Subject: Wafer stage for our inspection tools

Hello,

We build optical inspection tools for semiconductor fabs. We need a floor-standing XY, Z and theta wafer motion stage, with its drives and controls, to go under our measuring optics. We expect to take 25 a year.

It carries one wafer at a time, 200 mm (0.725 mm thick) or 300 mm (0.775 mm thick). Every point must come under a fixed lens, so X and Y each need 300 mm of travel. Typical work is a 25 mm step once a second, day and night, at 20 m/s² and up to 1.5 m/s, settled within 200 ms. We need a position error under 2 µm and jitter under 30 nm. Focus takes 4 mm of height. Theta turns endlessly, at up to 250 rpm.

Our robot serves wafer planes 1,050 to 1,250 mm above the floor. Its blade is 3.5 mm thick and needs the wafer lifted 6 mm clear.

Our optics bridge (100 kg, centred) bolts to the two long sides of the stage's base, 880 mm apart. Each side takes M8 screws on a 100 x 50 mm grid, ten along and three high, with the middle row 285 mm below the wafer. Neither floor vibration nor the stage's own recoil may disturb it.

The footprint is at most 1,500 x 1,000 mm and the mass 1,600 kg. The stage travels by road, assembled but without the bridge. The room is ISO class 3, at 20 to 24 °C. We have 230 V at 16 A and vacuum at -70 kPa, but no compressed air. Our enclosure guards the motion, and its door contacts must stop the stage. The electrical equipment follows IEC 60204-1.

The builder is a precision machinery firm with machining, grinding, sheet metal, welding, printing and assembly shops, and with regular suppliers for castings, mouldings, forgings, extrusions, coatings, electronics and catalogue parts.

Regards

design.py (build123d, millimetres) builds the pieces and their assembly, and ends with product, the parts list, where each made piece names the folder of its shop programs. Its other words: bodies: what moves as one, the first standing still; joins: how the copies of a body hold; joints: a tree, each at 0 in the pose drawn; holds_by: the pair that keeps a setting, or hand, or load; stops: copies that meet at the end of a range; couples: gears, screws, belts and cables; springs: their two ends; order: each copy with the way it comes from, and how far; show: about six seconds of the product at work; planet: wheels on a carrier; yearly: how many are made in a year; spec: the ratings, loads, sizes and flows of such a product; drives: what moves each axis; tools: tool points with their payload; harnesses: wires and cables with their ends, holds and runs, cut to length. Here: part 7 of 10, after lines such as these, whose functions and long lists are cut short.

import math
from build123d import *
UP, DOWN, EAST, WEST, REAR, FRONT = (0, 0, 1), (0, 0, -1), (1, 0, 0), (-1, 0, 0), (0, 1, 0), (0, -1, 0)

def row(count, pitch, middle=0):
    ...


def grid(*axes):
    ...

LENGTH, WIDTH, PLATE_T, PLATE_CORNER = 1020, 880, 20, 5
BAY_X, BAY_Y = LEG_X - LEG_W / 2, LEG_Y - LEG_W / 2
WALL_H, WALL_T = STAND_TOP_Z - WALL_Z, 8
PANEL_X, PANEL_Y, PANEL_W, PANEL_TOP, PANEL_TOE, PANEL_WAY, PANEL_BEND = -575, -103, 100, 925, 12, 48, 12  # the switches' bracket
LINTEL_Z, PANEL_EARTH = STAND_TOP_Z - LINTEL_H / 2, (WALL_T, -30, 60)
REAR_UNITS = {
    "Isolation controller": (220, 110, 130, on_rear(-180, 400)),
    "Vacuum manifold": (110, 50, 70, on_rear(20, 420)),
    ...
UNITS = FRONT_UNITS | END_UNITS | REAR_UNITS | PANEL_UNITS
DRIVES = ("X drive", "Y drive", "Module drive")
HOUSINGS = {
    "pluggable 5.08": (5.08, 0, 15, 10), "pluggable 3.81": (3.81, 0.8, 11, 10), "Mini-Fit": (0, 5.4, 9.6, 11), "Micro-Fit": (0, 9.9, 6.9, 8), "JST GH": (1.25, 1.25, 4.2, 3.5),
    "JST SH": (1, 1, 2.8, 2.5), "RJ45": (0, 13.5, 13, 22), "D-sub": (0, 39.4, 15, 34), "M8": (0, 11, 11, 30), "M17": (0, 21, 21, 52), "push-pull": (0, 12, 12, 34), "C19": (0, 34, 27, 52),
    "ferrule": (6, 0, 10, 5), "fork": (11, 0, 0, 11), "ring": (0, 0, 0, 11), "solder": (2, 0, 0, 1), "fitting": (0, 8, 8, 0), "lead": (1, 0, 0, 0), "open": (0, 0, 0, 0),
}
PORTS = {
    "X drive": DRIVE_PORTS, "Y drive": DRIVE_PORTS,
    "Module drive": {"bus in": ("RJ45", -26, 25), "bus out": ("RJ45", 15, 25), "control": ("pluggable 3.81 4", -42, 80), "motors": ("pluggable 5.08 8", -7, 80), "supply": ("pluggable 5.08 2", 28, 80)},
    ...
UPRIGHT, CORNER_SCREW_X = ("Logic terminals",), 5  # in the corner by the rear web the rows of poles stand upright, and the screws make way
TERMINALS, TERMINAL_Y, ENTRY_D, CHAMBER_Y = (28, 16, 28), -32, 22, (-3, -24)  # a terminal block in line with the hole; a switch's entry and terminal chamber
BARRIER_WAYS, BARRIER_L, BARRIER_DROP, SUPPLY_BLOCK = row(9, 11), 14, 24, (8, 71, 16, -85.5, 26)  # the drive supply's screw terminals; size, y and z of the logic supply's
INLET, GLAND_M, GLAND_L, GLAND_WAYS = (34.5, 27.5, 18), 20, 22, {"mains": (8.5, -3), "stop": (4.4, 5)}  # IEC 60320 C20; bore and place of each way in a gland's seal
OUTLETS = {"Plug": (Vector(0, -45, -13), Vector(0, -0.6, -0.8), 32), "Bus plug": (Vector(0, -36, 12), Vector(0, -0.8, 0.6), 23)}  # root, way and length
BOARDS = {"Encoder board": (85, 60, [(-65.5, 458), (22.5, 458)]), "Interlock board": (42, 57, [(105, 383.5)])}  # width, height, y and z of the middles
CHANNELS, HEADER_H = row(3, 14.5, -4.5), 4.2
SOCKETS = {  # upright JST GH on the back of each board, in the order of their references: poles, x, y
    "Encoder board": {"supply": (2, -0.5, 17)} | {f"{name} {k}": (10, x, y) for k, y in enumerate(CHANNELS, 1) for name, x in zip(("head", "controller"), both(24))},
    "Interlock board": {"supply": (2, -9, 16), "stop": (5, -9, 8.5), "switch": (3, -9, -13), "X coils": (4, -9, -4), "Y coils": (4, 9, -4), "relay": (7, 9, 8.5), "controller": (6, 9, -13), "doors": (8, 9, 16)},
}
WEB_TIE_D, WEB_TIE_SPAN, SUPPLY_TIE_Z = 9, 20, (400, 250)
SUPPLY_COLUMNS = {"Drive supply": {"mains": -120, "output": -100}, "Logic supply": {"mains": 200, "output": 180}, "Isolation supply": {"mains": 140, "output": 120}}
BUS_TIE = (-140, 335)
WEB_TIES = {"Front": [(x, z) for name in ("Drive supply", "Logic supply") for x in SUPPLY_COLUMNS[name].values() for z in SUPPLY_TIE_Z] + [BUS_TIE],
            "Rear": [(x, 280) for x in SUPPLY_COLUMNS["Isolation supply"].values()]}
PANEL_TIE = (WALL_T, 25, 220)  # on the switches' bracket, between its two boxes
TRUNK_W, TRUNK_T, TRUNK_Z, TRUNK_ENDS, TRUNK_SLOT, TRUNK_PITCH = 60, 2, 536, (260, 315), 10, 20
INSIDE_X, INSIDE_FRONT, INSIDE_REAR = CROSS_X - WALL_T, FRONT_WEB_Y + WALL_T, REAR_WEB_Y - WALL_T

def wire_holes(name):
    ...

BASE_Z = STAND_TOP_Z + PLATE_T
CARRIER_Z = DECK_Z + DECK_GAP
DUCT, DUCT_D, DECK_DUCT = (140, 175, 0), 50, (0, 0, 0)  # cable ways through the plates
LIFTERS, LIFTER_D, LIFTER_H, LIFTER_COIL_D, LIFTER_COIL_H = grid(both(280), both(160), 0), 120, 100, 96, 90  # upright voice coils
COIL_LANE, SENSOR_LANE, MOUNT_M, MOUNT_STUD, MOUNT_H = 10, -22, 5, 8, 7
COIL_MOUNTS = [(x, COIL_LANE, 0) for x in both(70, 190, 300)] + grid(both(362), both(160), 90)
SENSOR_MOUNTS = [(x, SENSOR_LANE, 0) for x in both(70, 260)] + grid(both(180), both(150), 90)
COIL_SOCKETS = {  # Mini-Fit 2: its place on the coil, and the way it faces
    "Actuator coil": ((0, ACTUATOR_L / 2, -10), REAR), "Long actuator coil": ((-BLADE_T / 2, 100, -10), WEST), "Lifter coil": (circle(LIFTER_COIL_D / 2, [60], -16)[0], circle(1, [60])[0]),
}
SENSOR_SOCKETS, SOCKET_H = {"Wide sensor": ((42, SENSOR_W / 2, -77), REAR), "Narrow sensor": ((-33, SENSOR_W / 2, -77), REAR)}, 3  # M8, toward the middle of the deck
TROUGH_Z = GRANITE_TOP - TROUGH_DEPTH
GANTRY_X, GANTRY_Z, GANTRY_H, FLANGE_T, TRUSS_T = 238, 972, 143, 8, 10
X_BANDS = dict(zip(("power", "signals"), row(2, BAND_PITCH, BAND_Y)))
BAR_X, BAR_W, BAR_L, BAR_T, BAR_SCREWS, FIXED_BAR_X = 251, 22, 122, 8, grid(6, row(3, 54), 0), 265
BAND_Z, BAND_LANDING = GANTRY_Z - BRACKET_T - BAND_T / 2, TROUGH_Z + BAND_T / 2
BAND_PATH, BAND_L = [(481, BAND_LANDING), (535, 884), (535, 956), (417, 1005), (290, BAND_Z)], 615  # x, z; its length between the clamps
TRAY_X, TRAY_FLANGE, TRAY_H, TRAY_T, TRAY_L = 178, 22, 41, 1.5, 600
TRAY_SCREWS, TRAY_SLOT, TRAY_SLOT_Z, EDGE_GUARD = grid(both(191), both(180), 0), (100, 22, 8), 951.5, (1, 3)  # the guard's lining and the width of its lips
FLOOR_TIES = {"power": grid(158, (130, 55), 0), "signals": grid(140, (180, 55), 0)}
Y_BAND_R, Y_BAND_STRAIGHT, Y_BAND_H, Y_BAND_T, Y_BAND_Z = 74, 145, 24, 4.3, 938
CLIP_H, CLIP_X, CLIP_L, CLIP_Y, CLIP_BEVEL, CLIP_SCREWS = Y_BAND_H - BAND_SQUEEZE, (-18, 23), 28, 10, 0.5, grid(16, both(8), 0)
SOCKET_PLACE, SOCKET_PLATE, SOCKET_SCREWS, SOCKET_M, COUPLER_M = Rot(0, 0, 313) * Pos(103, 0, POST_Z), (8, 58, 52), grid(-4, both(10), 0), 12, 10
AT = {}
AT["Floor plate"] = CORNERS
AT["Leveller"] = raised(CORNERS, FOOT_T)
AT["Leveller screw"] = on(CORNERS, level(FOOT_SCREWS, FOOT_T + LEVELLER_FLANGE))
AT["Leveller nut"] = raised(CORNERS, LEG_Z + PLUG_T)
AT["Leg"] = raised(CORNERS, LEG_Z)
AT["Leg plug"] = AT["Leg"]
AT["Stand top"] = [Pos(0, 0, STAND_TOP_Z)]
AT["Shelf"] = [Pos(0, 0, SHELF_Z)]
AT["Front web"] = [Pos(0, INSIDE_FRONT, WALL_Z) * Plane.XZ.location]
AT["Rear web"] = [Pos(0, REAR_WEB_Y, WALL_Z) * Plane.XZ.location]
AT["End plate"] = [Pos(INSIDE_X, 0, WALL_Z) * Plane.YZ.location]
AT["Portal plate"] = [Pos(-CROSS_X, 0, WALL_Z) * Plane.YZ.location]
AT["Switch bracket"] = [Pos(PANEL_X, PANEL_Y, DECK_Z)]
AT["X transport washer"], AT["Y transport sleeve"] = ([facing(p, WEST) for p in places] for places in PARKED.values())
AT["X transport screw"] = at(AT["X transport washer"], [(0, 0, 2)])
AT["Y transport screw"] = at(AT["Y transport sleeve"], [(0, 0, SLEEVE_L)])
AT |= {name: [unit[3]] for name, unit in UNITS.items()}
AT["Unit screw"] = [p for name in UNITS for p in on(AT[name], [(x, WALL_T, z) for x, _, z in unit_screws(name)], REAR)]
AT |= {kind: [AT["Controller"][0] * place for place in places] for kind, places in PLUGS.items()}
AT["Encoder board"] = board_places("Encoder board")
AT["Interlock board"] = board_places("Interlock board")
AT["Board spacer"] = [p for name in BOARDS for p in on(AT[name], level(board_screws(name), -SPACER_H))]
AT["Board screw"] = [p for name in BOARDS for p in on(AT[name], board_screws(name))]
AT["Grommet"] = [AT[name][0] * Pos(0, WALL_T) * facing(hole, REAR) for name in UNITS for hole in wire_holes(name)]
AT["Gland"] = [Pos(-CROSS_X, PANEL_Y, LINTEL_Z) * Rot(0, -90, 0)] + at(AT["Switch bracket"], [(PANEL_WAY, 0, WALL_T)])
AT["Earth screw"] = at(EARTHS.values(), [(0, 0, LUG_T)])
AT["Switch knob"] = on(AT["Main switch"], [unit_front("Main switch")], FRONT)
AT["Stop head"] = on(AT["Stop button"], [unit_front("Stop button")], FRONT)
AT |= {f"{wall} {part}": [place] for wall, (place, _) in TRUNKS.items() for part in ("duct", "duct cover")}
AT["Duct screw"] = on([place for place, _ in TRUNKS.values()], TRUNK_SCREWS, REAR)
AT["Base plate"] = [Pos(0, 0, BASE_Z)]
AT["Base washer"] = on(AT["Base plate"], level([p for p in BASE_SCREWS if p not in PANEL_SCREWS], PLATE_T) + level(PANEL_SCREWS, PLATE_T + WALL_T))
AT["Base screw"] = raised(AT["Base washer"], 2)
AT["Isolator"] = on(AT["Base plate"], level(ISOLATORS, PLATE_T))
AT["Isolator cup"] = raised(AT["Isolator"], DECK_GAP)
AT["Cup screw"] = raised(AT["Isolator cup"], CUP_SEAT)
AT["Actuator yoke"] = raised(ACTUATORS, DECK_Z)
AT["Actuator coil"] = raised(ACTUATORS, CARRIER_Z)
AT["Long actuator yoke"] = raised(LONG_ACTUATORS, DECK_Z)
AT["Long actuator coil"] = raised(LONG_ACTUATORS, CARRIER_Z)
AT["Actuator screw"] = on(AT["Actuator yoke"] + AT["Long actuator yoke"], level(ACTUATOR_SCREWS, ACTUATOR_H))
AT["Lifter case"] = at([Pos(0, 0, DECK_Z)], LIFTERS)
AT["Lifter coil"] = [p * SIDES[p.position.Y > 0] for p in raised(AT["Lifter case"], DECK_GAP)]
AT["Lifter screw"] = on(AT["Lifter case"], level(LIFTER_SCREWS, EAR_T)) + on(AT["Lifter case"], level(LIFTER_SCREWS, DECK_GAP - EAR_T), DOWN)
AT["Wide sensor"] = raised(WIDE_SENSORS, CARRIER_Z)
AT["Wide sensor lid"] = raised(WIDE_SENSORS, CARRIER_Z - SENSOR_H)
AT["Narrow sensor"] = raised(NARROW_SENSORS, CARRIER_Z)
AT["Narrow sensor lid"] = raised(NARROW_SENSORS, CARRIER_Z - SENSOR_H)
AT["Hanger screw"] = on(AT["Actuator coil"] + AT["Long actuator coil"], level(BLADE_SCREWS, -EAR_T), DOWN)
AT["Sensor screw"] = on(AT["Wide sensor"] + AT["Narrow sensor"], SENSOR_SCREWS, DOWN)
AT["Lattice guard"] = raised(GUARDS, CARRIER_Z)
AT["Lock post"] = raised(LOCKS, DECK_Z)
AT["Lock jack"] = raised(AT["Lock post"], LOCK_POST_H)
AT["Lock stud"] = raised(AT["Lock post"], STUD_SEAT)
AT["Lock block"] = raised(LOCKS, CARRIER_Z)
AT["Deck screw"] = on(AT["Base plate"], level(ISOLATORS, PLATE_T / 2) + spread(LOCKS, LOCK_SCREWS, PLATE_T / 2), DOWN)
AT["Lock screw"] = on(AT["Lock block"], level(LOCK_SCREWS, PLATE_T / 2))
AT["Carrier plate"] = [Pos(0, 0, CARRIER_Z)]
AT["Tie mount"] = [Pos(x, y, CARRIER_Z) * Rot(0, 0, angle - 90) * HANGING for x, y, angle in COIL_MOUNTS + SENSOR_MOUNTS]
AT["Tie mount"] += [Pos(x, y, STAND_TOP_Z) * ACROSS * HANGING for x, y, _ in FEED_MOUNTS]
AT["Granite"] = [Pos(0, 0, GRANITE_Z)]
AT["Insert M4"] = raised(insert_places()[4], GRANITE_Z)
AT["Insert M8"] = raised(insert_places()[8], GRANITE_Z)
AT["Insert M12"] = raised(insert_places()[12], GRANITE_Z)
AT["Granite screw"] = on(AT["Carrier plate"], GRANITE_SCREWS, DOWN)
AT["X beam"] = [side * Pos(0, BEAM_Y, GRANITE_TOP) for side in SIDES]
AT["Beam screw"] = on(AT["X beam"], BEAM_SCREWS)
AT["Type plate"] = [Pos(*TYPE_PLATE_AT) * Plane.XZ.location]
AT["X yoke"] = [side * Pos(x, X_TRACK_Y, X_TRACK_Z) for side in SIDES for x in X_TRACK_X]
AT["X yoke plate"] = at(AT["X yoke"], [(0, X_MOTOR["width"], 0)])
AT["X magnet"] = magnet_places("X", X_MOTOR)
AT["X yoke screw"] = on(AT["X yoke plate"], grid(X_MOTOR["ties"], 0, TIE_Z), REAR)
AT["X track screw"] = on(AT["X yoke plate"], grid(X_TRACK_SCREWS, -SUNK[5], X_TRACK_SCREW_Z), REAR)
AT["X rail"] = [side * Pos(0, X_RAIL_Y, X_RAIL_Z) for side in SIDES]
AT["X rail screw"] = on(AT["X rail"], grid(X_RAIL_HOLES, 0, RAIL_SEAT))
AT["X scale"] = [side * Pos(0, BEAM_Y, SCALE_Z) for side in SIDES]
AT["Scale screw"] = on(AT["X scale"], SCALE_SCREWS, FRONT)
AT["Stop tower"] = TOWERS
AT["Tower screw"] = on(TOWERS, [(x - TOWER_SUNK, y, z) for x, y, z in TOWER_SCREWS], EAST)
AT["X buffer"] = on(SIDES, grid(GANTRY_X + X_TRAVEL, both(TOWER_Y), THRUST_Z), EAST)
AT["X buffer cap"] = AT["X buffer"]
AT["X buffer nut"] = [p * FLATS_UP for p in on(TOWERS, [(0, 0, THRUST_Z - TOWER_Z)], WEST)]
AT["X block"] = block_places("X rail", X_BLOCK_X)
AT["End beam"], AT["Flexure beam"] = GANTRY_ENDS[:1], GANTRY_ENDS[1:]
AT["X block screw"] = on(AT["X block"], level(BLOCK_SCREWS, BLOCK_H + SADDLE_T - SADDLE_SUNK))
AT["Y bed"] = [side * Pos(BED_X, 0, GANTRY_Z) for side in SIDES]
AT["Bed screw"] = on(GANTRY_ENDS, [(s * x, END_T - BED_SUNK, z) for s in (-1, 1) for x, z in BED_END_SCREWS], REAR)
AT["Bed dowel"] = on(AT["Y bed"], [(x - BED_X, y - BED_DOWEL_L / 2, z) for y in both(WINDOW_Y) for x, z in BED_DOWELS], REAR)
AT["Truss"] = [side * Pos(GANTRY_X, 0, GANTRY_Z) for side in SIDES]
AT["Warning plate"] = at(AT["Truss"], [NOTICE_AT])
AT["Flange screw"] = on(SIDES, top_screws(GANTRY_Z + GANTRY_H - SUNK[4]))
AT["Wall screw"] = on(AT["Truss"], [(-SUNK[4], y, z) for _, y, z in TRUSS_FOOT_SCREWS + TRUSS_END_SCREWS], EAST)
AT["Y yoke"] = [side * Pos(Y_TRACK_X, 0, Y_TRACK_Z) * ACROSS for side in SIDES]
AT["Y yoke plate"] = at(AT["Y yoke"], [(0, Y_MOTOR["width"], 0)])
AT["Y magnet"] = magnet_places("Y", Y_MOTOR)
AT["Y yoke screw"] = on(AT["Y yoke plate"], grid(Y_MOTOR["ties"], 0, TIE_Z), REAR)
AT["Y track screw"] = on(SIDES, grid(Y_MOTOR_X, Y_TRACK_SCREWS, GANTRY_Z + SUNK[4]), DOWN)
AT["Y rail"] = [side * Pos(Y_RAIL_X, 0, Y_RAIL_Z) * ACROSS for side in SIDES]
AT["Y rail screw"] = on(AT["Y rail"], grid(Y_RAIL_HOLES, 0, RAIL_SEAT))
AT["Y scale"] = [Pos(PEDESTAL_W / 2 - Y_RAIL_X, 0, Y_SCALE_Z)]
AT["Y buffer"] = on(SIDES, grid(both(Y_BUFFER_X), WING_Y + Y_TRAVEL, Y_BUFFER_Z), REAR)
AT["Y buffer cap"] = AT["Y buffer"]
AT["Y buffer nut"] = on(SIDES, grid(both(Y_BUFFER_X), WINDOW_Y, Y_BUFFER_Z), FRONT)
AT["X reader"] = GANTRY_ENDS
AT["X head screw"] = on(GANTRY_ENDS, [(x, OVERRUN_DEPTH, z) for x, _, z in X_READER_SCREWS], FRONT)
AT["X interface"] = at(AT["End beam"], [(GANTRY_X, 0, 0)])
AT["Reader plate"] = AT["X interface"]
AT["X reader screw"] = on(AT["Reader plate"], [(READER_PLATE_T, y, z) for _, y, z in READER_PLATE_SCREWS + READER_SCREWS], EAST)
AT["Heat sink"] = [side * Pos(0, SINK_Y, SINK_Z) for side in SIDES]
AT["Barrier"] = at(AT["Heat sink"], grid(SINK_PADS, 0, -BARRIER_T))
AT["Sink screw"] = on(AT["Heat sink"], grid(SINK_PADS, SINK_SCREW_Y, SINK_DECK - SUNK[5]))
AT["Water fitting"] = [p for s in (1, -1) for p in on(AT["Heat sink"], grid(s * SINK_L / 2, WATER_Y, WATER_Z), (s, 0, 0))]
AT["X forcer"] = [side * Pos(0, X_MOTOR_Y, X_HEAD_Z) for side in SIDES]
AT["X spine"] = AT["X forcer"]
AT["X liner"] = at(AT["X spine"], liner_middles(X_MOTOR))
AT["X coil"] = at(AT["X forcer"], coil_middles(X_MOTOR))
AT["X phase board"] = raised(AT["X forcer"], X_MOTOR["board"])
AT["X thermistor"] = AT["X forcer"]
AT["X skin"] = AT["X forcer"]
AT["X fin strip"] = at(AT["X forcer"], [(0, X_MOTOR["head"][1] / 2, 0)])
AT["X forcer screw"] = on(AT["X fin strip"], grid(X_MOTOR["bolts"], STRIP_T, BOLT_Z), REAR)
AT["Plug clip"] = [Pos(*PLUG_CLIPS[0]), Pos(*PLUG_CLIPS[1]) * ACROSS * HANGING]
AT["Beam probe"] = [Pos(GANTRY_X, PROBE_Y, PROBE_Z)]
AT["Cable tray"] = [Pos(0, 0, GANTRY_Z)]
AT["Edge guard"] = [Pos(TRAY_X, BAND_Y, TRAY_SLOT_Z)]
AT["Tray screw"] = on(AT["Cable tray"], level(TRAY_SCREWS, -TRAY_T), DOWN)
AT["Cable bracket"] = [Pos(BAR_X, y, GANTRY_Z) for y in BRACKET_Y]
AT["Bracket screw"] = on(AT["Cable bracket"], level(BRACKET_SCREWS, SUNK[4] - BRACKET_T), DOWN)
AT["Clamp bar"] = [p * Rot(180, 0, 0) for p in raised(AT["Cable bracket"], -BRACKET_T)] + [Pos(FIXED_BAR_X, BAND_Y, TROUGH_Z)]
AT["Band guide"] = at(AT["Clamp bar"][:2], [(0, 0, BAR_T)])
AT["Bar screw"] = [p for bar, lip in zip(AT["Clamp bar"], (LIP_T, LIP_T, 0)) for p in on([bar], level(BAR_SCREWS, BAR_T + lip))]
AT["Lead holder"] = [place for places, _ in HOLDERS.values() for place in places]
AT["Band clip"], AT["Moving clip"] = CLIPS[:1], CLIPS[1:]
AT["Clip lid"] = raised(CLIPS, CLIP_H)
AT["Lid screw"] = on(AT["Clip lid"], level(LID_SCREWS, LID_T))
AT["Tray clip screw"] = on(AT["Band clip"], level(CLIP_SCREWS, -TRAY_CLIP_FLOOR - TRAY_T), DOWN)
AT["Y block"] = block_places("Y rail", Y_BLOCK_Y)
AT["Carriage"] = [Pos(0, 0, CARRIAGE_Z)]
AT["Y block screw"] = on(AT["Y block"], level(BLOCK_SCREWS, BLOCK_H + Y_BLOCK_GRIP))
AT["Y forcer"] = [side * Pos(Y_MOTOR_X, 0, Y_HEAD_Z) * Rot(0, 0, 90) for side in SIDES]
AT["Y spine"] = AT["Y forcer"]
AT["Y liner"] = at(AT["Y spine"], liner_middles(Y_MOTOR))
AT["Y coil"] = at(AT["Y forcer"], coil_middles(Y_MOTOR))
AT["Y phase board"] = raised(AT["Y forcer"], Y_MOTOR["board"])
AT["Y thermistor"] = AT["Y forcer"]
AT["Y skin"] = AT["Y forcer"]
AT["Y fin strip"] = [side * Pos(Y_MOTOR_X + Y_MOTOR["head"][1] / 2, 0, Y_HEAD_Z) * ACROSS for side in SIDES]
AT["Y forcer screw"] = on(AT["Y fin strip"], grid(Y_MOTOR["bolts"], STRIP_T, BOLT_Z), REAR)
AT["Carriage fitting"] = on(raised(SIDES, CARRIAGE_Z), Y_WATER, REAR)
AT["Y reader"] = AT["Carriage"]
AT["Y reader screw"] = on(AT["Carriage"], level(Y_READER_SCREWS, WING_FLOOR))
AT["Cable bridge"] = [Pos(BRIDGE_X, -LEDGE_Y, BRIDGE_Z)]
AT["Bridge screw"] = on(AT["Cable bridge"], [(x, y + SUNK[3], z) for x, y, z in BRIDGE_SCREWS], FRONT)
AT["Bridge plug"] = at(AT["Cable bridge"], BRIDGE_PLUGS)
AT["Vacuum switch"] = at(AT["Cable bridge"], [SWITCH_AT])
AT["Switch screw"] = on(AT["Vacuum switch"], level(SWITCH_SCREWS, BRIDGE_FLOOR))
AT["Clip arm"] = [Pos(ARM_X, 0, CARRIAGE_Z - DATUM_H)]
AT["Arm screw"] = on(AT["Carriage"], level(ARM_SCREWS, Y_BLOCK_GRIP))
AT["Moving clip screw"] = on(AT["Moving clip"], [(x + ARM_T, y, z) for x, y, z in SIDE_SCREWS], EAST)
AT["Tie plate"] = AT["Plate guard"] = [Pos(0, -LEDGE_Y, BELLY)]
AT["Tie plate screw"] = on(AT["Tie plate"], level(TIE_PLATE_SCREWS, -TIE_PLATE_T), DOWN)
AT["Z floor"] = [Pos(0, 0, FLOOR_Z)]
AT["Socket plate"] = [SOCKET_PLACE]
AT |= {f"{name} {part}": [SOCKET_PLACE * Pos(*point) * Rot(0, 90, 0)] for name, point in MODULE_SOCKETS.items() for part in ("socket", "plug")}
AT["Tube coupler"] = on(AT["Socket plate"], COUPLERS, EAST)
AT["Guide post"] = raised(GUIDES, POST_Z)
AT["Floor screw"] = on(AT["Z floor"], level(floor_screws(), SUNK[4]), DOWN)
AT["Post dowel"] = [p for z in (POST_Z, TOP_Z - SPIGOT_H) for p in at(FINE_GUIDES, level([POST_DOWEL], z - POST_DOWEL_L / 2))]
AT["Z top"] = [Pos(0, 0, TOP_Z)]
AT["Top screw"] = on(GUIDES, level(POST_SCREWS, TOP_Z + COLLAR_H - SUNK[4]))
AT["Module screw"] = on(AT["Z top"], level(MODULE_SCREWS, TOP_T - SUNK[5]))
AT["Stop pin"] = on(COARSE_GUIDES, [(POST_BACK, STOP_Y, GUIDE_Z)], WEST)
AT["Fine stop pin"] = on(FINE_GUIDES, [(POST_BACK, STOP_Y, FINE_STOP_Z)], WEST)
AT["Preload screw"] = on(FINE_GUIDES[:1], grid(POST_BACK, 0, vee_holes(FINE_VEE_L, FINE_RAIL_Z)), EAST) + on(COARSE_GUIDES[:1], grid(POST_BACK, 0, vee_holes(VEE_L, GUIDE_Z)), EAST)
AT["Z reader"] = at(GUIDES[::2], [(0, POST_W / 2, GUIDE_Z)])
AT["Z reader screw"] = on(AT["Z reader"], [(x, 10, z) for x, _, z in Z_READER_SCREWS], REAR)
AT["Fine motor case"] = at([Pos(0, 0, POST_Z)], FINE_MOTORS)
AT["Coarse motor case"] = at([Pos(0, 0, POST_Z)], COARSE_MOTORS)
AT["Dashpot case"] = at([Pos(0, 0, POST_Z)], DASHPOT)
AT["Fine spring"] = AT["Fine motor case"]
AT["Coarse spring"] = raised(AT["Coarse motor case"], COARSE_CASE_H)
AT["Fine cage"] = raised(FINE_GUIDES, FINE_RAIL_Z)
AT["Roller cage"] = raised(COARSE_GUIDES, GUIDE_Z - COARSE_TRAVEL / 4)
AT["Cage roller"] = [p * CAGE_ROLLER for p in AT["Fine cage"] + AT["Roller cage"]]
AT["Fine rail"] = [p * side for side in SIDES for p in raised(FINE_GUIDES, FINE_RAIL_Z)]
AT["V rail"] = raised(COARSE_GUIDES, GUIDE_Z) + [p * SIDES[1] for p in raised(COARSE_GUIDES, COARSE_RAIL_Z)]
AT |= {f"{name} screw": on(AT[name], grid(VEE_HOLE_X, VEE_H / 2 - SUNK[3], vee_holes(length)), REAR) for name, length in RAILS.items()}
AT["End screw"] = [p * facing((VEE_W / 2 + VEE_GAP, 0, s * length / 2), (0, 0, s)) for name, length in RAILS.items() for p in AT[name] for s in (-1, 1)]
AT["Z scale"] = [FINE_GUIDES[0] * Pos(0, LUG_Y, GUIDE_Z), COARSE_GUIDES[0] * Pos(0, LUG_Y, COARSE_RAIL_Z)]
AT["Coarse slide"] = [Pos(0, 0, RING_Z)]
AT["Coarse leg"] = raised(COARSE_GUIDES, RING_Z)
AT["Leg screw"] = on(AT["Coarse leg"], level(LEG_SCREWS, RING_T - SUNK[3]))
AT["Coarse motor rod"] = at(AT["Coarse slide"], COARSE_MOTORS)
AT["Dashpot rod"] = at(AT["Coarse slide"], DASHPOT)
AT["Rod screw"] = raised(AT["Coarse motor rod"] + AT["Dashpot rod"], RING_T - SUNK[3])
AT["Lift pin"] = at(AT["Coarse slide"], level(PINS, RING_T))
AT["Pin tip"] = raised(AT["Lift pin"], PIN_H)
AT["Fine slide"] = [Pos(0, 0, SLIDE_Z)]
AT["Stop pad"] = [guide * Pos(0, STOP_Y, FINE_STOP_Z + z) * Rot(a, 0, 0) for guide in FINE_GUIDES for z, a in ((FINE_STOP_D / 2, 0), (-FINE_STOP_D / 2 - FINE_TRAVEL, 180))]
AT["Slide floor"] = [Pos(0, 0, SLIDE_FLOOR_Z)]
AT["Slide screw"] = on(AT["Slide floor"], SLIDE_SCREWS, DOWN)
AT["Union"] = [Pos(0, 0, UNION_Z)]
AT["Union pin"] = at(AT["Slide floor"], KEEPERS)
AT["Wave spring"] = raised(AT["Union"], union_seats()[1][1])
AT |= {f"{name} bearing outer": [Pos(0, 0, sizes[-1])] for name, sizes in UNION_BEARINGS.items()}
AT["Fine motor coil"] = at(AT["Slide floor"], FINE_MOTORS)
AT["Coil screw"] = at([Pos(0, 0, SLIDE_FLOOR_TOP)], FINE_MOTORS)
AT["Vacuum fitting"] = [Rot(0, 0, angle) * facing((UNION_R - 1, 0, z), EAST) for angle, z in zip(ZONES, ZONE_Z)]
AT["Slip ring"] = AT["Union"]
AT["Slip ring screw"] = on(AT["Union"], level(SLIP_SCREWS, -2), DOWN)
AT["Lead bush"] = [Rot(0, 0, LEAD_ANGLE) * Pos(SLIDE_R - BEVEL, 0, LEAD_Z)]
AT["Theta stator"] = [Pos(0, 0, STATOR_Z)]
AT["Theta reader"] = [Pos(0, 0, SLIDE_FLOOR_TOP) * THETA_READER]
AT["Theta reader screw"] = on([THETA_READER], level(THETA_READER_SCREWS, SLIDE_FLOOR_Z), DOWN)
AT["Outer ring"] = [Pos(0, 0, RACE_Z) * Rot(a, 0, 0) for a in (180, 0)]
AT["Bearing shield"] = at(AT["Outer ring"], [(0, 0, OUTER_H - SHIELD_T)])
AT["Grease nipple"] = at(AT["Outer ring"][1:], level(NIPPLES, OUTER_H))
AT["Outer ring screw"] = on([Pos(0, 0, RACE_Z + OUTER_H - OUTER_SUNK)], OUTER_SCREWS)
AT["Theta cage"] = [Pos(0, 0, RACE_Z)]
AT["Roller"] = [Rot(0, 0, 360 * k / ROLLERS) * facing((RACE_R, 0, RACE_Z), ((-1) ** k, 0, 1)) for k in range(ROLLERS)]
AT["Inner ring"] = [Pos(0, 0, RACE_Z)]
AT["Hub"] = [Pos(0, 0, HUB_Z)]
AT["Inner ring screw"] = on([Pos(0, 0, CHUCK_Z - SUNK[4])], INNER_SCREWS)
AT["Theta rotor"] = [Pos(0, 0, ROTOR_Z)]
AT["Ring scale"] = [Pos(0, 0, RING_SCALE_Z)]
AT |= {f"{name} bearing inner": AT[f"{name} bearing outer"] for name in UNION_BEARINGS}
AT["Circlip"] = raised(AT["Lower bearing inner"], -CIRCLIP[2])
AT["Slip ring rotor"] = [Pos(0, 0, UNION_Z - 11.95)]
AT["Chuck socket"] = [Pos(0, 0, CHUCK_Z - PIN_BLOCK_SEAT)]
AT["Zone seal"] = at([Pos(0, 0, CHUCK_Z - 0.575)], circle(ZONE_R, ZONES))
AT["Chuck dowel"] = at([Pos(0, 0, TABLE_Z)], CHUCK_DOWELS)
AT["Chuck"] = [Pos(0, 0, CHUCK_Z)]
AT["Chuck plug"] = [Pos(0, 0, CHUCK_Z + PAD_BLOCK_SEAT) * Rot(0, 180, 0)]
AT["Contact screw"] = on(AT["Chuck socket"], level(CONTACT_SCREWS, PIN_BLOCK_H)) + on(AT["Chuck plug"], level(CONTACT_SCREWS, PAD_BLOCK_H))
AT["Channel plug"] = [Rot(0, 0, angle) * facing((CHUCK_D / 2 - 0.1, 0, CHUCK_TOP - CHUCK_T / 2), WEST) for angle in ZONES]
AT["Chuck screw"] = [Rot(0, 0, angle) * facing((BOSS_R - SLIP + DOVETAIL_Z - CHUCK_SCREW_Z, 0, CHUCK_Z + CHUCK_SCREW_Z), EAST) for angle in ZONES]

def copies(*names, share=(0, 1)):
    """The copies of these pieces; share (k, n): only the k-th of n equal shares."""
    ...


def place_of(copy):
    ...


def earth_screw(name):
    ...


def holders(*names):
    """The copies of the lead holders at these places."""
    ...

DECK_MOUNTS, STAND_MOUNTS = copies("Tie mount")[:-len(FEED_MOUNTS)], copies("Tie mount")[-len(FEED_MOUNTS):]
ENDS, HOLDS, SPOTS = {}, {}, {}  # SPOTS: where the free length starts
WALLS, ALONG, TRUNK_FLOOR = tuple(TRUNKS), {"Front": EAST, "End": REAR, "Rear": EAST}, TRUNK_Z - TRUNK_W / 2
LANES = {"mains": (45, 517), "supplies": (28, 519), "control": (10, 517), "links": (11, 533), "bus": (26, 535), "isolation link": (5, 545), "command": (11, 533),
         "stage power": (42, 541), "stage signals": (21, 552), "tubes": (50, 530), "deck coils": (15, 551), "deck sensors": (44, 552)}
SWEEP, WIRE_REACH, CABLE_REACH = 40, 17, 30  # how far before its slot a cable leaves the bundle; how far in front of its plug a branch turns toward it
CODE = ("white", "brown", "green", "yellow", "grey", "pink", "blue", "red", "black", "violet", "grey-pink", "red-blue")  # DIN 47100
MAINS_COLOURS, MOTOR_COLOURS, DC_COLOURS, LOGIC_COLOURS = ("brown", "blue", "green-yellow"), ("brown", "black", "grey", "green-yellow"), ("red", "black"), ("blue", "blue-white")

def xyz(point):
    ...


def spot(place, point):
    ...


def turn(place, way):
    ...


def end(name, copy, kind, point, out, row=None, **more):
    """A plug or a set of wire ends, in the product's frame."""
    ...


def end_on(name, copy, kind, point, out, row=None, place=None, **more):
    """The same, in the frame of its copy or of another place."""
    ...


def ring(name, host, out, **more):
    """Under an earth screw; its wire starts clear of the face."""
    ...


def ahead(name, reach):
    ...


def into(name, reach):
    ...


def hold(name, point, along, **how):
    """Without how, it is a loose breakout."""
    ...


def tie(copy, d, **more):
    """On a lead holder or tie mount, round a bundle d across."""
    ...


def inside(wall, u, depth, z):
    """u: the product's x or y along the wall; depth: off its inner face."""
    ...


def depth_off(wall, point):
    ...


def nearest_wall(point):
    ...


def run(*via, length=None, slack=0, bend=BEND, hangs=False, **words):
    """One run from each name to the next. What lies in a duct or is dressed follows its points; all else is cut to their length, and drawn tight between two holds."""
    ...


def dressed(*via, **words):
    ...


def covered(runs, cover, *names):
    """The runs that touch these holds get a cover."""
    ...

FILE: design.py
def trunk(name, *drops, start=(), slack=0, **words):
    """Cables in the ducts, along their lane. Each drop is a wall, a slot's place along it, the side from which its cables sweep in, and the branches that go down through it."""
    lane, runs, trail, last = LANES[name], [], list(start), nearest_wall(Vector(SPOTS.get(start[-1], start[-1]))) if start else drops[0][0]
    for k, (wall, u, side, *branches) in enumerate(drops):
        low, high = sorted(map(WALLS.index, (last, wall)))
        trail += [inside(web, INSIDE_X - lane[0], *lane) for web in WALLS[::2][low:high][::1 if wall == WALLS[high] else -1]]
        downs, last = [], wall
        for branch in branches:
            top, slot = (inside(wall, u, min(max(depth_off(wall, Vector(branch[0])), 14), 46), z) for z in (lane[1], TRUNK_FLOOR - 8))
            askew = abs(Vector(branch[0]).dot(Vector(ALONG[wall])) - u) > 4
            downs.append([*[top] * abs(side), *[slot] * (askew or not side), *branch])
        if len(downs) > 1 or not side or (trail and k < len(drops) - 1):
            fork = hold(f"{name} {wall.lower()} {u}", inside(wall, u + (side * SWEEP or -3), *lane), ALONG[wall])
            runs += run(*trail, fork, **words) + [stretch for down in downs for stretch in run(fork, *down, slack=slack, hangs=True, **words)]
            trail = [fork]
        elif trail:
            runs += run(*trail, *downs[0], slack=slack, **words)
        else:
            trail = downs[0][::-1]
    return runs


def loom(name, cover, *drops):
    """Single wires in the ducts: they branch off square, and are dressed and covered outside."""
    return trunk(name, *[(wall, u, 0, *branches) for wall, u, *branches in drops], dressed=True, cover=cover)


def poles(nets, first, second, colours, amps):
    """Net, both pins, colour and current of lines that lie on neighbouring poles; first and second: an end, or an end and its first pin."""
    (a, i), (b, j) = (side if isinstance(side, tuple) else (side, 1) for side in (first, second))
    amps = amps if isinstance(amps, tuple) else [amps] * len(nets)
    return a, b, [[net, str(i + k), str(j + k), colours[k % len(colours)], 0 if net == "PE" else amps[k]] for k, net in enumerate(nets)]


def wires(size, *lines):
    a, b, cores = poles(*lines)
    return [[net, f"{a}.{i}", f"{b}.{j}", f"{size} {colour}", amps] for net, i, j, colour, amps in cores]


def cable(kind, d, *lines, more=()):
    a, b, cores = poles(*lines)
    return {"kind": kind, "d": d, "from": a, "to": b, "cores": cores + list(more)}


def tube(first, second, colour="white"):
    return {"kind": f"{colour} PU hose 4x2.5", "d": 4, "from": first, "to": second}


def harness(name, after, runs, wires=(), cables=()):
    named = {item for stretch in runs for item in stretch["via"] if isinstance(item, str)}
    return {"name": name, "after": after, "ends": {k: v for k, v in ENDS.items() if k in named}, "holds": {k: v for k, v in HOLDS.items() if k in named}, "runs": runs,
            "wires": list(wires), "cables": list(cables)}


# Ends in the stand
for unit, ports in PORTS.items():
    for port, (kind, x, z) in ports.items():
        end_on(f"{unit} {port}", f"{unit}-1", kind, (x, WALL_T, z), REAR, UP if unit in UPRIGHT else EAST)
for name in ("X drive supply", "X drive motor 1", "X drive motor 2", "Isolation controller supply"):
    ENDS[name]["amps"] = 16  # the high-current version
for name in BOARDS:
    for board in copies(name):
        for k, (port, (_, x, y)) in enumerate(SOCKETS[name].items(), 1):
            ENDS[f"{board} {port}"], SPOTS[f"{board} {port}"] = {"board": board, "ref": f"J{k}", "out": xyz(WEST), "keyed": "label"}, spot(place_of(board), (x, y, -HEADER_H - HOUSINGS["JST GH"][3]))
for kind, (root, way, length) in OUTLETS.items():
    for plug in copies(kind):
        end_on(plug, "Controller-1", "D-sub 26", root + way * length, way, place=place_of(plug), drawn=plug)
for unit, rows in {"Bus capacitor": {"poles": 0}, "Isolation store": {"poles": 0}, "Bus contactor": {"poles": -3.5, "coil": 7}, "Isolation supply": {"mains": -6, "output": 6}}.items():
    for port, dz in rows.items():
        end_on(f"{unit} {port}", f"{unit}-1", "ferrule", Vector(*wire_holes(unit)) + (0, TERMINAL_Y, dz), REAR, EAST)
for unit, port, dz in (("Main switch", "load", 3), ("Main switch", "earth", -7), ("Stop button", "contacts", 0)):
    end_on(f"{unit} {port}", f"{unit}-1", "ferrule", Vector(*wire_holes(unit)) + (0, CHAMBER_Y[1], dz), REAR, EAST)
for port, ways, y in (("mains", BARRIER_WAYS[:-4:-1], 20), ("output", BARRIER_WAYS[1:3], -16)):
    (w, d, h, place), (*size, middle, z) = UNITS["Drive supply"], SUPPLY_BLOCK
    screws = [spot(place, p) for p in grid((w - BARRIER_L) / 2, [way - d / 2 for way in ways], h - BARRIER_DROP)]
    end(f"Drive supply {port}", "Drive supply-1", "fork", sum(screws, Vector()) / len(screws), EAST, UP, pins={str(k): xyz(p) for k, p in enumerate(screws, 1)})
    end_on(f"Logic supply {port}", "Logic supply-1", "ferrule", (-UNITS["Logic supply"][0] / 2 - size[0], middle + y, z), WEST, FRONT)

STAND_WIRED, SUPPLY_LEADS = copies("Base screw")[-1], {"Drive supply": 9, "Logic supply": 12.6, "Isolation supply": 8}  # across each output's sleeve


def hole_of(unit, k=0):
    return spot(UNITS[unit][3], wire_holes(unit)[k])


def web_tie(wall, x, z, d):
    return hold(f"{wall.lower()} web {x} {z}", inside(wall, x, d / 2, z), UP, tie=f"{wall} web-1")


def to_supply(unit, port):
    """Down the web, through the grommet that mains and output share, and on to the terminals."""
    name, x, hole, (side, d) = f"{unit} {port}", SUPPLY_COLUMNS[unit][port], hole_of(unit), (-6.2, 8.2) if port == "mains" else (4.2, SUPPLY_LEADS[unit])
    if unit in REAR_UNITS:
        (_, z), u = WEB_TIES["Rear"][0], hole.X - side
        return [inside("Rear", x, d / 2, z + 50), web_tie("Rear", x, z, d), inside("Rear", x, d / 2, z - 15), inside("Rear", u, 18, hole.Z), (u, hole.Y, hole.Z), name]
    ties, z = [web_tie("Front", x, z, d) for z in SUPPLY_TIE_Z], hole.Z + side
    return [SPOTS[ties[0]] + (0, 0, 40), *ties, SPOTS[ties[1]] - (0, 0, 14), inside("Front", x, 18, z), inside("Front", hole.X, 18, z), (hole.X, SPOTS[name].Y, z), name]


def to_block(name, depth):
    """Through the grommet, straight into a terminal block on the rear web."""
    return into(name, SPOTS[name].Y - INSIDE_REAR + depth)


def from_corner(name, x):
    """To a socket in a corner of the end plate, from a web's duct."""
    return into(name, SPOTS[name].X - x)

def under_deck(way):
    """One cable from the gland of the switches' bracket to that of the lintel."""
    lintel, bracket = (hold(f"{name} gland {way}", spot(place, (0, GLAND_WAYS[way][1], 0.75 * GLAND_L)), turn(place, UP), by=copy)
                       for name, copy, place in zip(("lintel", "bracket"), copies("Gland"), AT["Gland"]))
    return [bracket, (*tuple(SPOTS[bracket])[:2], LINTEL_Z), lintel]


# Mains: every conductor behind the 16 A breaker is 2.5 mm2, and outside the ducts the wires run in sleeves. The unfiltered feed keeps out of the ducts
MAINS, MAINS_D = ("L", "N", "PE"), GLAND_WAYS["mains"][0]
end_on("inlet", "Main switch-1", "C19", (0, -UNITS["Main switch"][1] / 2, 0), DOWN, EAST)
CORD_WAY = grid(SPOTS["inlet"].X, (PANEL_Y, WIDTH / 2 + 60), MAINS_D / 2)
end("wall outlet", None, "open", (LENGTH / 4, *CORD_WAY[1][1:]), WEST)
FEED_WAY, FEED_TIES, FILTER_TURN = under_deck("mains"), [tie(copy, MAINS_D) for copy in STAND_MOUNTS], ahead("Mains filter line", 90)
HARNESSES = [
    harness("Supply cord", copies("X buffer nut")[-1], run("inlet", *CORD_WAY, "wall outlet", bend=120), cables=[cable("3x2.5 H07RN-F cable", MAINS_D, MAINS, "wall outlet", "inlet", MAINS_COLOURS, 11)]),
    harness("Mains feed", STAND_WIRED,
            run("Main switch load", (SPOTS[FEED_WAY[0]].X, *tuple(SPOTS["Main switch load"])[1:]), *FEED_WAY, bend=28) + run(FEED_WAY[-1], FEED_TIES[0], slack=0.8) + run(*FEED_TIES)
            + run(FEED_TIES[-1], (FILTER_TURN.X, *tuple(SPOTS[FEED_TIES[-1]])[1:]), FILTER_TURN, "Mains filter line", bend=60),
            cables=[cable("3x2.5 cable", MAINS_D, MAINS, "Main switch load", "Mains filter line", MAINS_COLOURS, 11)]),
    harness("Bracket earth", STAND_WIRED, dressed("Main switch earth", ahead("Main switch earth", 42), *into(ring("bracket", "Switch bracket-1", UP), 20)),
            wires("2.5 mm2", ["PE"], "Main switch earth", "bracket earth", ["green-yellow"], 0)),
    harness("Filtered mains", STAND_WIRED, dressed("Mains filter load", ahead("Mains filter load", 20), *into("Mains box line", 20), cover="sleeve"),
            wires("2.5 mm2", MAINS, "Mains filter load", "Mains box line", MAINS_COLOURS, 11)),
    harness("Stand earth", STAND_WIRED, dressed("Mains box earth", ahead("Mains box earth", 20), *into(ring("stand", "End plate-1", UP), 16)),
            wires("4 mm2", ["PE"], "Mains box earth", "stand earth", ["green-yellow"], 0)),
    harness("Mains", STAND_WIRED,
            loom("mains", "sleeve", ("Front", -120, to_supply("Drive supply", "mains")), ("Front", 198, to_supply("Logic supply", "mains")), ("Front", 284, from_corner("Mains box load", 284)),
                  ("Rear", 140, to_supply("Isolation supply", "mains"))),
            [wire for k, (unit, line, amps) in enumerate((("Drive supply", "L switched", 5), ("Logic supply", "L", 3), ("Isolation supply", "L", 3)))
             for wire in wires("2.5 mm2", (line, line.replace("L", "N"), "PE"), ("Mains box load", 3 * k + 1), f"{unit} mains", MAINS_COLOURS, amps)]),
]

# Direct current: net, from, to, size, amps. The drives' ways are fused at 16, 6.3 and 6.3 A, the store's at 20 A and the isolation controller's at 12.5 A
SUPPLIES = [
    ("72V supply", "Drive supply output", "Bus capacitor poles", 4, 14), ("72V buffered", ("Bus capacitor poles", 3), "Bus contactor poles", 4, 14),
    ("72V switched", ("Bus contactor poles", 3), "Drive terminals poles", 4, 14), ("72V X", ("Drive terminals poles", 3), "X drive supply", 2.5, 9),
    ("72V Y", ("Drive terminals poles", 5), "Y drive supply", 1.5, 3), ("72V module", ("Drive terminals poles", 7), "Module drive supply", 1.5, 2),
    ("100V supply", "Isolation supply output", "Isolation store poles", 2.5, 6), ("100V stored", ("Isolation store poles", 3), "Force amplifier supply", 4, 6),
    ("24V supply", "Logic supply output", "Logic terminals supply", 10, 25), ("24V isolation", ("Logic terminals supply", 3), "Isolation controller supply", 2.5, 8.3),
]
HARNESSES.append(harness("Supplies", STAND_WIRED, loom(
    "supplies", "sleeve", ("Front", -102, to_supply("Drive supply", "output")), ("Front", -40, into("X drive supply", 20)), ("Front", 60, into("Module drive supply", WIRE_REACH)),
    ("Front", 80, into("Y drive supply", 20)), ("Front", 180, to_supply("Logic supply", "output")), ("End", 112, into("Drive terminals poles", 30)),
    ("Rear", 286, from_corner("Logic terminals supply", 286)), ("Rear", 256, into("Force amplifier supply", 20)), ("Rear", 120, to_supply("Isolation supply", "output")),
    ("Rear", 72, to_block("Bus contactor poles", 30)), ("Rear", -48, to_block("Bus capacitor poles", 25)), ("Rear", -260, into("Isolation controller supply", WIRE_REACH)),
    ("Rear", -290, to_block("Isolation store poles", 25))),
    [wire for net, first, second, size, amps in SUPPLIES for wire in wires(f"{size} mm2", (f"+{net}", f"-{net}"), first, second, DC_COLOURS, amps)]))

# Control wiring. The terminal strip's way is fused at 5 A, and no wire on it is under 0.5 mm2; each board has a way of 1 A.
# On the strip, poles 1 to 4 and 5 to 8 are bridged, and the host's door switches take 9 to 12 from outside
INTERLOCK, STRIP = "Interlock board-1", "Terminal strip poles"
STOP_TIE = hold("bracket tie", spot(AT["Switch bracket"][0], Vector(PANEL_TIE) + (2.2, 0, 0)), UP, tie="Switch bracket-1")
STOP_WAY, BOARD_FAN = under_deck("stop"), hold("interlock fan", inside("End", 80, 34, 425), UP)
HARNESSES.append(harness("Control", STAND_WIRED, loom(
    "control", "twisted", ("Front", -180, into("Controller control", WIRE_REACH)), ("Front", -20, into("X drive control", WIRE_REACH)), ("Front", 0, into("Module drive control", WIRE_REACH)),
    ("Front", 100, into("Y drive control", WIRE_REACH)), ("Front", 160, [inside("Front", 160, 36, SPOTS[STRIP].Z), *into(STRIP, 31)]),
    ("Front", 298, from_corner("Mains box relay", 296), from_corner("Mains box drives", 300)),
    ("End", -60, into("Encoder board-1 supply", 20)), ("End", 20, into("Encoder board-2 supply", 20)), ("End", 80, [SPOTS[BOARD_FAN] + (0, 0, 30), BOARD_FAN]),
    ("Rear", 298, from_corner("Logic terminals ways", 298)), ("Rear", 80, to_block("Bus contactor coil", 14)), ("Rear", 58, into("Vacuum manifold valves", WIRE_REACH)))
    + run("Stop button contacts", ahead("Stop button contacts", 56), SPOTS[STOP_TIE] + (20, 0, 22), STOP_TIE, SPOTS[STOP_TIE] - (0, 0, 40), SPOTS[STOP_WAY[0]] + (0, 0, 50), *STOP_WAY, bend=18)
    + run(STOP_WAY[-1], SPOTS[STOP_WAY[-1]] + (50, 0, 0), inside("Front", -TRUNK_ENDS[0] - 15, *LANES["control"]), "control front -180")
    + [stretch for port in SOCKETS["Interlock board"] if port not in ("stop", "switch") for stretch in dressed(BOARD_FAN, *into(f"{INTERLOCK} {port}", 14), cover="twisted")]
    + run("control end 20", inside("End", 102, 22, TRUNK_Z - 6), *into(f"{INTERLOCK} stop", 28), bend=20, hangs=True),
    [wire for pin, (peer, amps) in enumerate((("Logic terminals ways", 3.3), ("Controller control", 1.1), ("Mains box relay", 2), ("Vacuum manifold valves", 0.2)), 1)
     for k, (net, colour) in enumerate(zip(("+24V", "0V"), LOGIC_COLOURS)) for wire in wires("0.75 mm2", [net], (STRIP, pin + 4 * k), (peer, 1 + k), [colour], amps)]
    + [wire for k, board in enumerate(copies(*BOARDS)) for wire in wires("0.14 mm2", ("IN", "GND"), ("Logic terminals ways", 3 + 2 * k), f"{board} supply", LOGIC_COLOURS, 0.25)]
    + [wire for k, drive in enumerate(DRIVES) for wire in wires("0.5 mm2", ("+24V", "0V", "STO1", "STO2"), ("Mains box drives", 1 + 4 * k), f"{drive} control", (*LOGIC_COLOURS, "orange", "violet"), (0.4, 0.4, 0.02, 0.02))]
    + wires("0.5 mm2", ("coil A1", "coil A2"), ("Mains box relay", 7), "Bus contactor coil", LOGIC_COLOURS, 0.5)
    + wires("0.5 mm2", ("inner valve", "middle valve", "outer valve", "vacuum on"), ("Controller control", 6), ("Vacuum manifold valves", 3), CODE, 0.05)
    + [wire for port, nets, peer in (("X coils", ("PTC", "LINK1", "LINK1", "LINK2"), ("X drive control", 5)), ("Y coils", ("LINK2", "LINK3", "LINK3", "GND"), ("Y drive control", 5)),
                                     ("relay", ("S11", "S12", "S21", "S22"), ("Mains box relay", 3)), ("controller", ("COMMON", "READY", "HELD"), ("Controller control", 3)),
                                     ("doors", ("STOP1", "LOOP", "STOP2", "S22"), (STRIP, 9)))
       for wire in wires("0.14 mm2", nets, f"{INTERLOCK} {port}", peer, CODE, 0.03)],
    [cable("4x0.14 cable", GLAND_WAYS["stop"][0], ("+24V", "STOP1", "S21", "STOP2"), f"{INTERLOCK} stop", "Stop button contacts", CODE, 0.03)]))


def head_nets(channel, side):
    """The lines of an encoder board's channel, from its third pole on."""
    return [f"{pair}{channel}{pole}_{side}" for pair in ("SIN", "COS", "REF") for pole in "NP"] + [f"P{channel}", f"Q{channel}"]


def to_channels(board, port):
    """Three cables through one slot, the lowest outermost."""
    return [into(f"{board} {port} {k}", 58 - 8 * k) for k in (1, 2, 3)]


def patch_cord(first, second):
    return {"kind": "Cat5e SF/UTP patch cord", "d": 5.5, "from": first, "to": second, "amps": 0.02}


# Data: screened twisted pairs. The screens of the encoder links are clamped in the controller's hoods. The field bus is a ring from the controller through the X, module and Y drives
LINK_TIE, LINK_HOLE, BUS_HOLE = tie(*holders("controller"), 13.5), hole_of("Controller"), hole_of("Controller", 1)
BUS_FAN, BUS_HOLD = hold("bus fan", BUS_HOLE + (0, -35, 0), REAR), web_tie("Front", *BUS_TIE, 9.5)
LINK_TAPE = hold("link tape", inside("End", 0, *LANES["isolation link"]), REAR, by="tape", on="End duct-1")
ETHERNET = (("TD+", "1", "yellow"), ("TD-", "2", "orange"), ("RD+", "3", "white"), ("RD-", "6", "blue"))

HARNESSES += [
    harness("Encoder links", STAND_WIRED, covered(trunk(
        "links", ("Front", round(LINK_HOLE.X), 1, [inside("Front", LINK_HOLE.X, 44, LINK_HOLE.Z), LINK_HOLE, LINK_TIE]),
        ("End", -40, -1, *to_channels("Encoder board-1", "controller")), ("End", 46, -1, *to_channels("Encoder board-2", "controller")), slack=5)
        + [stretch for plug in copies("Plug") for stretch in run(LINK_TIE, SPOTS[LINK_TIE] + (0, -75, 0), (SPOTS[plug].X - 12, SPOTS[plug].Y - 22, LINK_HOLE.Z), *into(plug, 30), slack=2)], "braid", LINK_TIE),
        cables=[cable("10x0.08 screened twisted pair cable", 4.6, head_nets(k, "OUT"), (f"{board} controller {k}", 3), (plug, 8 * k - 7), CODE[2:], 0.01, more=[["GND", "2", str(24 + k), "brown", 0.01]] * (k < 3))
                for board, plug in zip(copies("Encoder board"), copies("Plug")) for k in (1, 2, 3)]),
    harness("Field bus", STAND_WIRED, trunk(
        "bus", ("Front", BUS_TIE[0] + 4, 1, [SPOTS[BUS_HOLD] + (0, 22, 90), BUS_HOLD, SPOTS[BUS_HOLD] - (0, 0, 15), BUS_HOLE + (8, 50, 0), BUS_FAN]),
        ("Front", -60, -1, into("X drive bus in", 28)), ("Front", 138, -1, into("Y drive bus out", 28)), slack=4)
        + [stretch for plug in copies("Bus plug") for stretch in run(BUS_FAN, (SPOTS[plug].X, SPOTS[plug].Y - 28, BUS_HOLE.Z - 18), *into(plug, 32), bend=26, slack=7)],
        cables=[{"kind": "Cat5e SF/UTP cable", "d": 5.5, "from": plug, "to": jack, "cores": [[net, str(k), pin, colour, 0.02] for k, (net, pin, colour) in enumerate(ETHERNET, 12)]}
                for plug, jack in zip(copies("Bus plug"), ("X drive bus in", "Y drive bus out"))]),
    harness("Isolation link", STAND_WIRED, trunk("isolation link", ("Front", -200, 1, into("Controller link", 28)), start=[LINK_TAPE])
            + trunk("isolation link", ("Rear", -240, 1, into("Isolation controller link", 28)), start=[LINK_TAPE]),
            cables=[patch_cord("Controller link", "Isolation controller link")]),
    harness("Force command", STAND_WIRED, trunk("command", ("Rear", 220, -1, into("Force amplifier command", CABLE_REACH)), ("Rear", -220, 1, into("Isolation controller command", CABLE_REACH))),
            cables=[cable("12x0.08 screened twisted pair cable", 5.3, [f"force {k}{pole}" for k in range(1, 7) for pole in "+-"], "Isolation controller command", "Force amplifier command", CODE, 0.01)]),
    *[harness(f"Bus to {second.lower()}", STAND_WIRED, run(f"{first} bus out", ahead(f"{first} bus out", 32), *into(f"{second} bus in", 32)), cables=[patch_cord(f"{first} bus out", f"{second} bus in")])
      for first, second in (("X drive", "Module drive"), ("Module drive", "Y drive"))],
]

# Deck. Its two harnesses hang in loops from the rear duct to the hole in the middle, and touch nothing on their way up, so that they carry no vibration past the isolators
DECK_WIRED, DECK_PLUGGED = DECK_MOUNTS[-1], copies("Lifter screw")[-1]
MOUNTS = dict(zip([(x, y) for x, y, _ in COIL_MOUNTS + SENSOR_MOUNTS], DECK_MOUNTS))
for name, (point, way) in COIL_SOCKETS.items():
    for copy in copies(name):
        end_on(copy, copy, "Mini-Fit 2", Vector(point) + Vector(way) * SOCKET_H, way, Vector(way).cross(Vector(UP)), **{"after": DECK_PLUGGED} if name == "Lifter coil" else {})
for name, (point, way) in SENSOR_SOCKETS.items():
    for copy in copies(name):
        end_on(copy, copy, "M8 6", Vector(point) + Vector(way) * SOCKET_H, way)
for name in ENDS:
    if name.startswith(("Isolation controller sensor", "Isolation controller coils", "Force amplifier coils")):
        ENDS[name]["after"] = DECK_PLUGGED


def mount(x, y, count, d):
    return tie(MOUNTS[x, y], 1.2 * math.sqrt(count) * d if count > 1 else d)


def deck_loop(name, x, y):
    fan = hold(name, (0, y, CARRIER_Z - 70), UP)
    return [inside("Rear", x, 44, 425), (0, y, 425), fan]


def coil_runs(s):
    """Along the corridor between the long actuators, to one end of the deck."""
    near, middle, far = (mount(s * x, COIL_LANE, count, 6.1) for x, count in ((70, 5), (190, 4), (300, 3)))
    runs = run("coils fan", (0, COIL_LANE, SPOTS[near].Z), near, middle, far, bend=45)
    for coil in [copy for copy in copies(*COIL_SOCKETS) if s * SPOTS[copy].X > 0]:
        x, y, z = SPOTS[coil]
        if coil.startswith("Actuator"):
            corner = mount(s * 362, math.copysign(160, y), 1, 6.1)
            runs += run(far, (s * 362, COIL_LANE, z), corner, SPOTS[corner] + (0, math.copysign(30, y), 0), *into(coil, 38))
        else:
            start = near if coil.startswith("Long") else middle if abs(x) < LIFTERS[-1][0] else far
            runs += run(start, (s * max(abs(ahead(coil, abs(y - COIL_LANE)).X), abs(SPOTS[start].X) + 32), COIL_LANE, z), *into(coil, 30)[not coil.startswith("Lifter"):], slack=3)
    return runs


def sensor_runs(s):
    """Through the aisles beside the long actuators, under the coils' cables."""
    near = mount(s * 70, SENSOR_LANE, 3, 5)
    runs = run("sensors fan", (0, SENSOR_LANE, SPOTS[near].Z), near, bend=45)
    for sensor in [copy for copy in copies(*SENSOR_SOCKETS) if s * SPOTS[copy].X > 0]:
        _, y, _ = SPOTS[sensor]
        last = mount(s * 180, math.copysign(150, y), 1, 5) if abs(y) > BAY_Y else mount(s * 260, SENSOR_LANE, 1, 5)
        on, dip = (Vector(0, math.copysign(25, y), 0), [(s * 180, SENSOR_LANE, CARRIER_Z - 35)]) if abs(y) > BAY_Y else (Vector(s * 25, 0, 0), [])
        runs += run(near, SPOTS[near] + (s * 25, 0, 0), *dip, SPOTS[last] - on, last, SPOTS[last] + on, *into(sensor, 28))
    return runs


SENSOR_PORTS = [f"Isolation controller sensor {k}" for k in range(1, 7)]
HARNESSES += [
    harness("Deck coils", DECK_WIRED, covered(trunk(
        "deck coils", ("Rear", 150, -1, into("Force amplifier coils", 38)), ("Rear", 55, 0, deck_loop("coils fan", 55, COIL_LANE)),
        ("Rear", -58, 1, [inside("Rear", -58, 20, 500), *into(ring("deck feed", "Rear web-1", UP, after=DECK_PLUGGED), 12)]), ("Rear", -150, 1, into("Isolation controller coils", 38)), bend=60), "ties", "coils fan")
        + coil_runs(-1) + coil_runs(1) + run("coils fan", (0, COIL_LANE + 4, CARRIER_Z - 16), *into(ring("deck", "Carrier plate-1", FRONT), 12), bend=15),
        wires("6 mm2", ["PE"], "deck feed earth", "deck earth", ["green-yellow"], 0),
        [cable("2x0.75 screened cable", 6.1, (f"{coil} +", f"{coil} -"), (source, 2 * k + 1), coil, CODE, amps)
         for source, coils, amps in (("Isolation controller coils", copies("Actuator coil"), 2.1), ("Force amplifier coils", copies("Long actuator coil", "Lifter coil"), 5)) for k, coil in enumerate(coils)]),
    harness("Deck sensors", DECK_WIRED, covered(trunk(
        "deck sensors", *[("Rear", round(SPOTS[port].X), 1, into(port, 28)) for port in SENSOR_PORTS[::-1]], ("Rear", 29, -1, deck_loop("sensors fan", 29, -14)), slack=8), "ties", "sensors fan")
        + sensor_runs(-1) + sensor_runs(1),
        cables=[cable("6x0.14 screened twisted pair cable", 5, ["+24V", "0V", *[f"{sensor} {axis}{pole}" for axis in "zh"[:1 + sensor.startswith("Wide")] for pole in "+-"]],
                      port, sensor, CODE, 0.05) for port, sensor in zip(SENSOR_PORTS, copies(*SENSOR_SOCKETS))]),
    *[harness(f"{side.capitalize()} beam earth", earth_screw("rear beam"),
              dressed(ring(f"{side} beam feed", "Carrier plate-1", WEST), ahead(f"{side} beam feed earth", 30), ahead(f"{side} beam feed earth", 30) + (0, 0, 40), *into(ring(f"{side} beam", beam, DOWN), 60)),
              wires("6 mm2", ["PE"], f"{side} beam feed earth", f"{side} beam earth", ["green-yellow"], 0)) for side, beam in zip(("rear", "front"), copies("X beam"))],
]

# Stage. Two harnesses run unbroken from the stand's sockets up the riser and through the bands to plugs on gantry and carriage, so that a worn band is changed without a soldering iron
STAGE_WIRED, PLATE_FIXED, POWER, SIGNALS = copies("Tray clip screw")[-1], copies("Floor screw")[-1], "Stage power", "Stage signals"
RISER_X, RISER_Y = DUCT[0] - 7, dict(zip(X_BANDS, row(2, 18, DUCT[1] + 5)))
FLAT, FAN_X, BAND_MIDDLE = "white bonded", BAR_X - 35, Y_BAND_Z + Y_BAND_H / 2
MOTOR_NETS, PIGTAIL_D, Y_PIGTAIL_D, X_CABLE_D, Y_CABLE_D, HEAD_D, PROBE_D = ("U", "V", "W", "PE", "PTC1", "PTC2"), 6, 3.8, 6, 4.4, 4.2, 3.5


def on_sockets(point, x, y=0, z=0):
    """A point beside a socket or coupler of the module."""
    return spot(SOCKET_PLACE, Vector(point) + (x, y, z))


def x_band(name):
    """From the foot of the riser, in a braid, to the trough's clamp, and flat round the loop to the gantry's."""
    y, x, riser_y = X_BANDS[name], RISER_X, RISER_Y[name]
    foot = hold(f"{name} foot", (x, riser_y, BASE_Z + 10), UP)
    flat, fan = (hold(f"{name} {part}", (u, y, z), EAST, row=xyz(REAR)) for part, u, z in (("flat", FIXED_BAR_X - 62, BAND_LANDING + 7), ("fan", FAN_X, TRAY_SLOT_Z - 0.5)))
    fixed, moving = (hold(f"{name} {part} clamp", (u, y, z), EAST, by=bar, row=xyz(REAR)) for part, bar, u, z in (("fixed", "Clamp bar-3", FIXED_BAR_X, BAND_LANDING), ("moving", "Clamp bar-2", BAR_X + BAR_SCREWS[0][0], BAND_Z)))
    return (run(foot, (x, riser_y, TROUGH_Z + 22), flat, cover="white braid", bend=42, slack=9) + run(flat, fixed, cover=FLAT, slack=0.2)
            + run(fixed, *[(u, y, z) for u, z in BAND_PATH], moving, length=BAND_L, cover=FLAT) + run(moving, fan, cover=FLAT, slack=0.1))


def tray_feed(name, d):
    """Through the tray's slot and along its floor."""
    ties = [hold(f"{name} tray tie {k}", (x, y, GANTRY_Z - TRAY_H + TRAY_T + d / 2), REAR, tie="Cable tray-1") for k, (x, y, _) in enumerate(FLOOR_TIES[name], 1)]
    x = SPOTS[ties[0]].X
    return (run(f"{name} fan", (x, X_BANDS[name], TRAY_SLOT_Z), ties[0], cover="white braid", bend=45) + run(*ties, cover="white braid")
            + run(ties[1], hold(f"{name} tray fan", (x, CLIP_Y - CLIP_L / 2, BAND_MIDDLE), REAR, row=xyz(UP)), cover="white braid", slack=0.2))
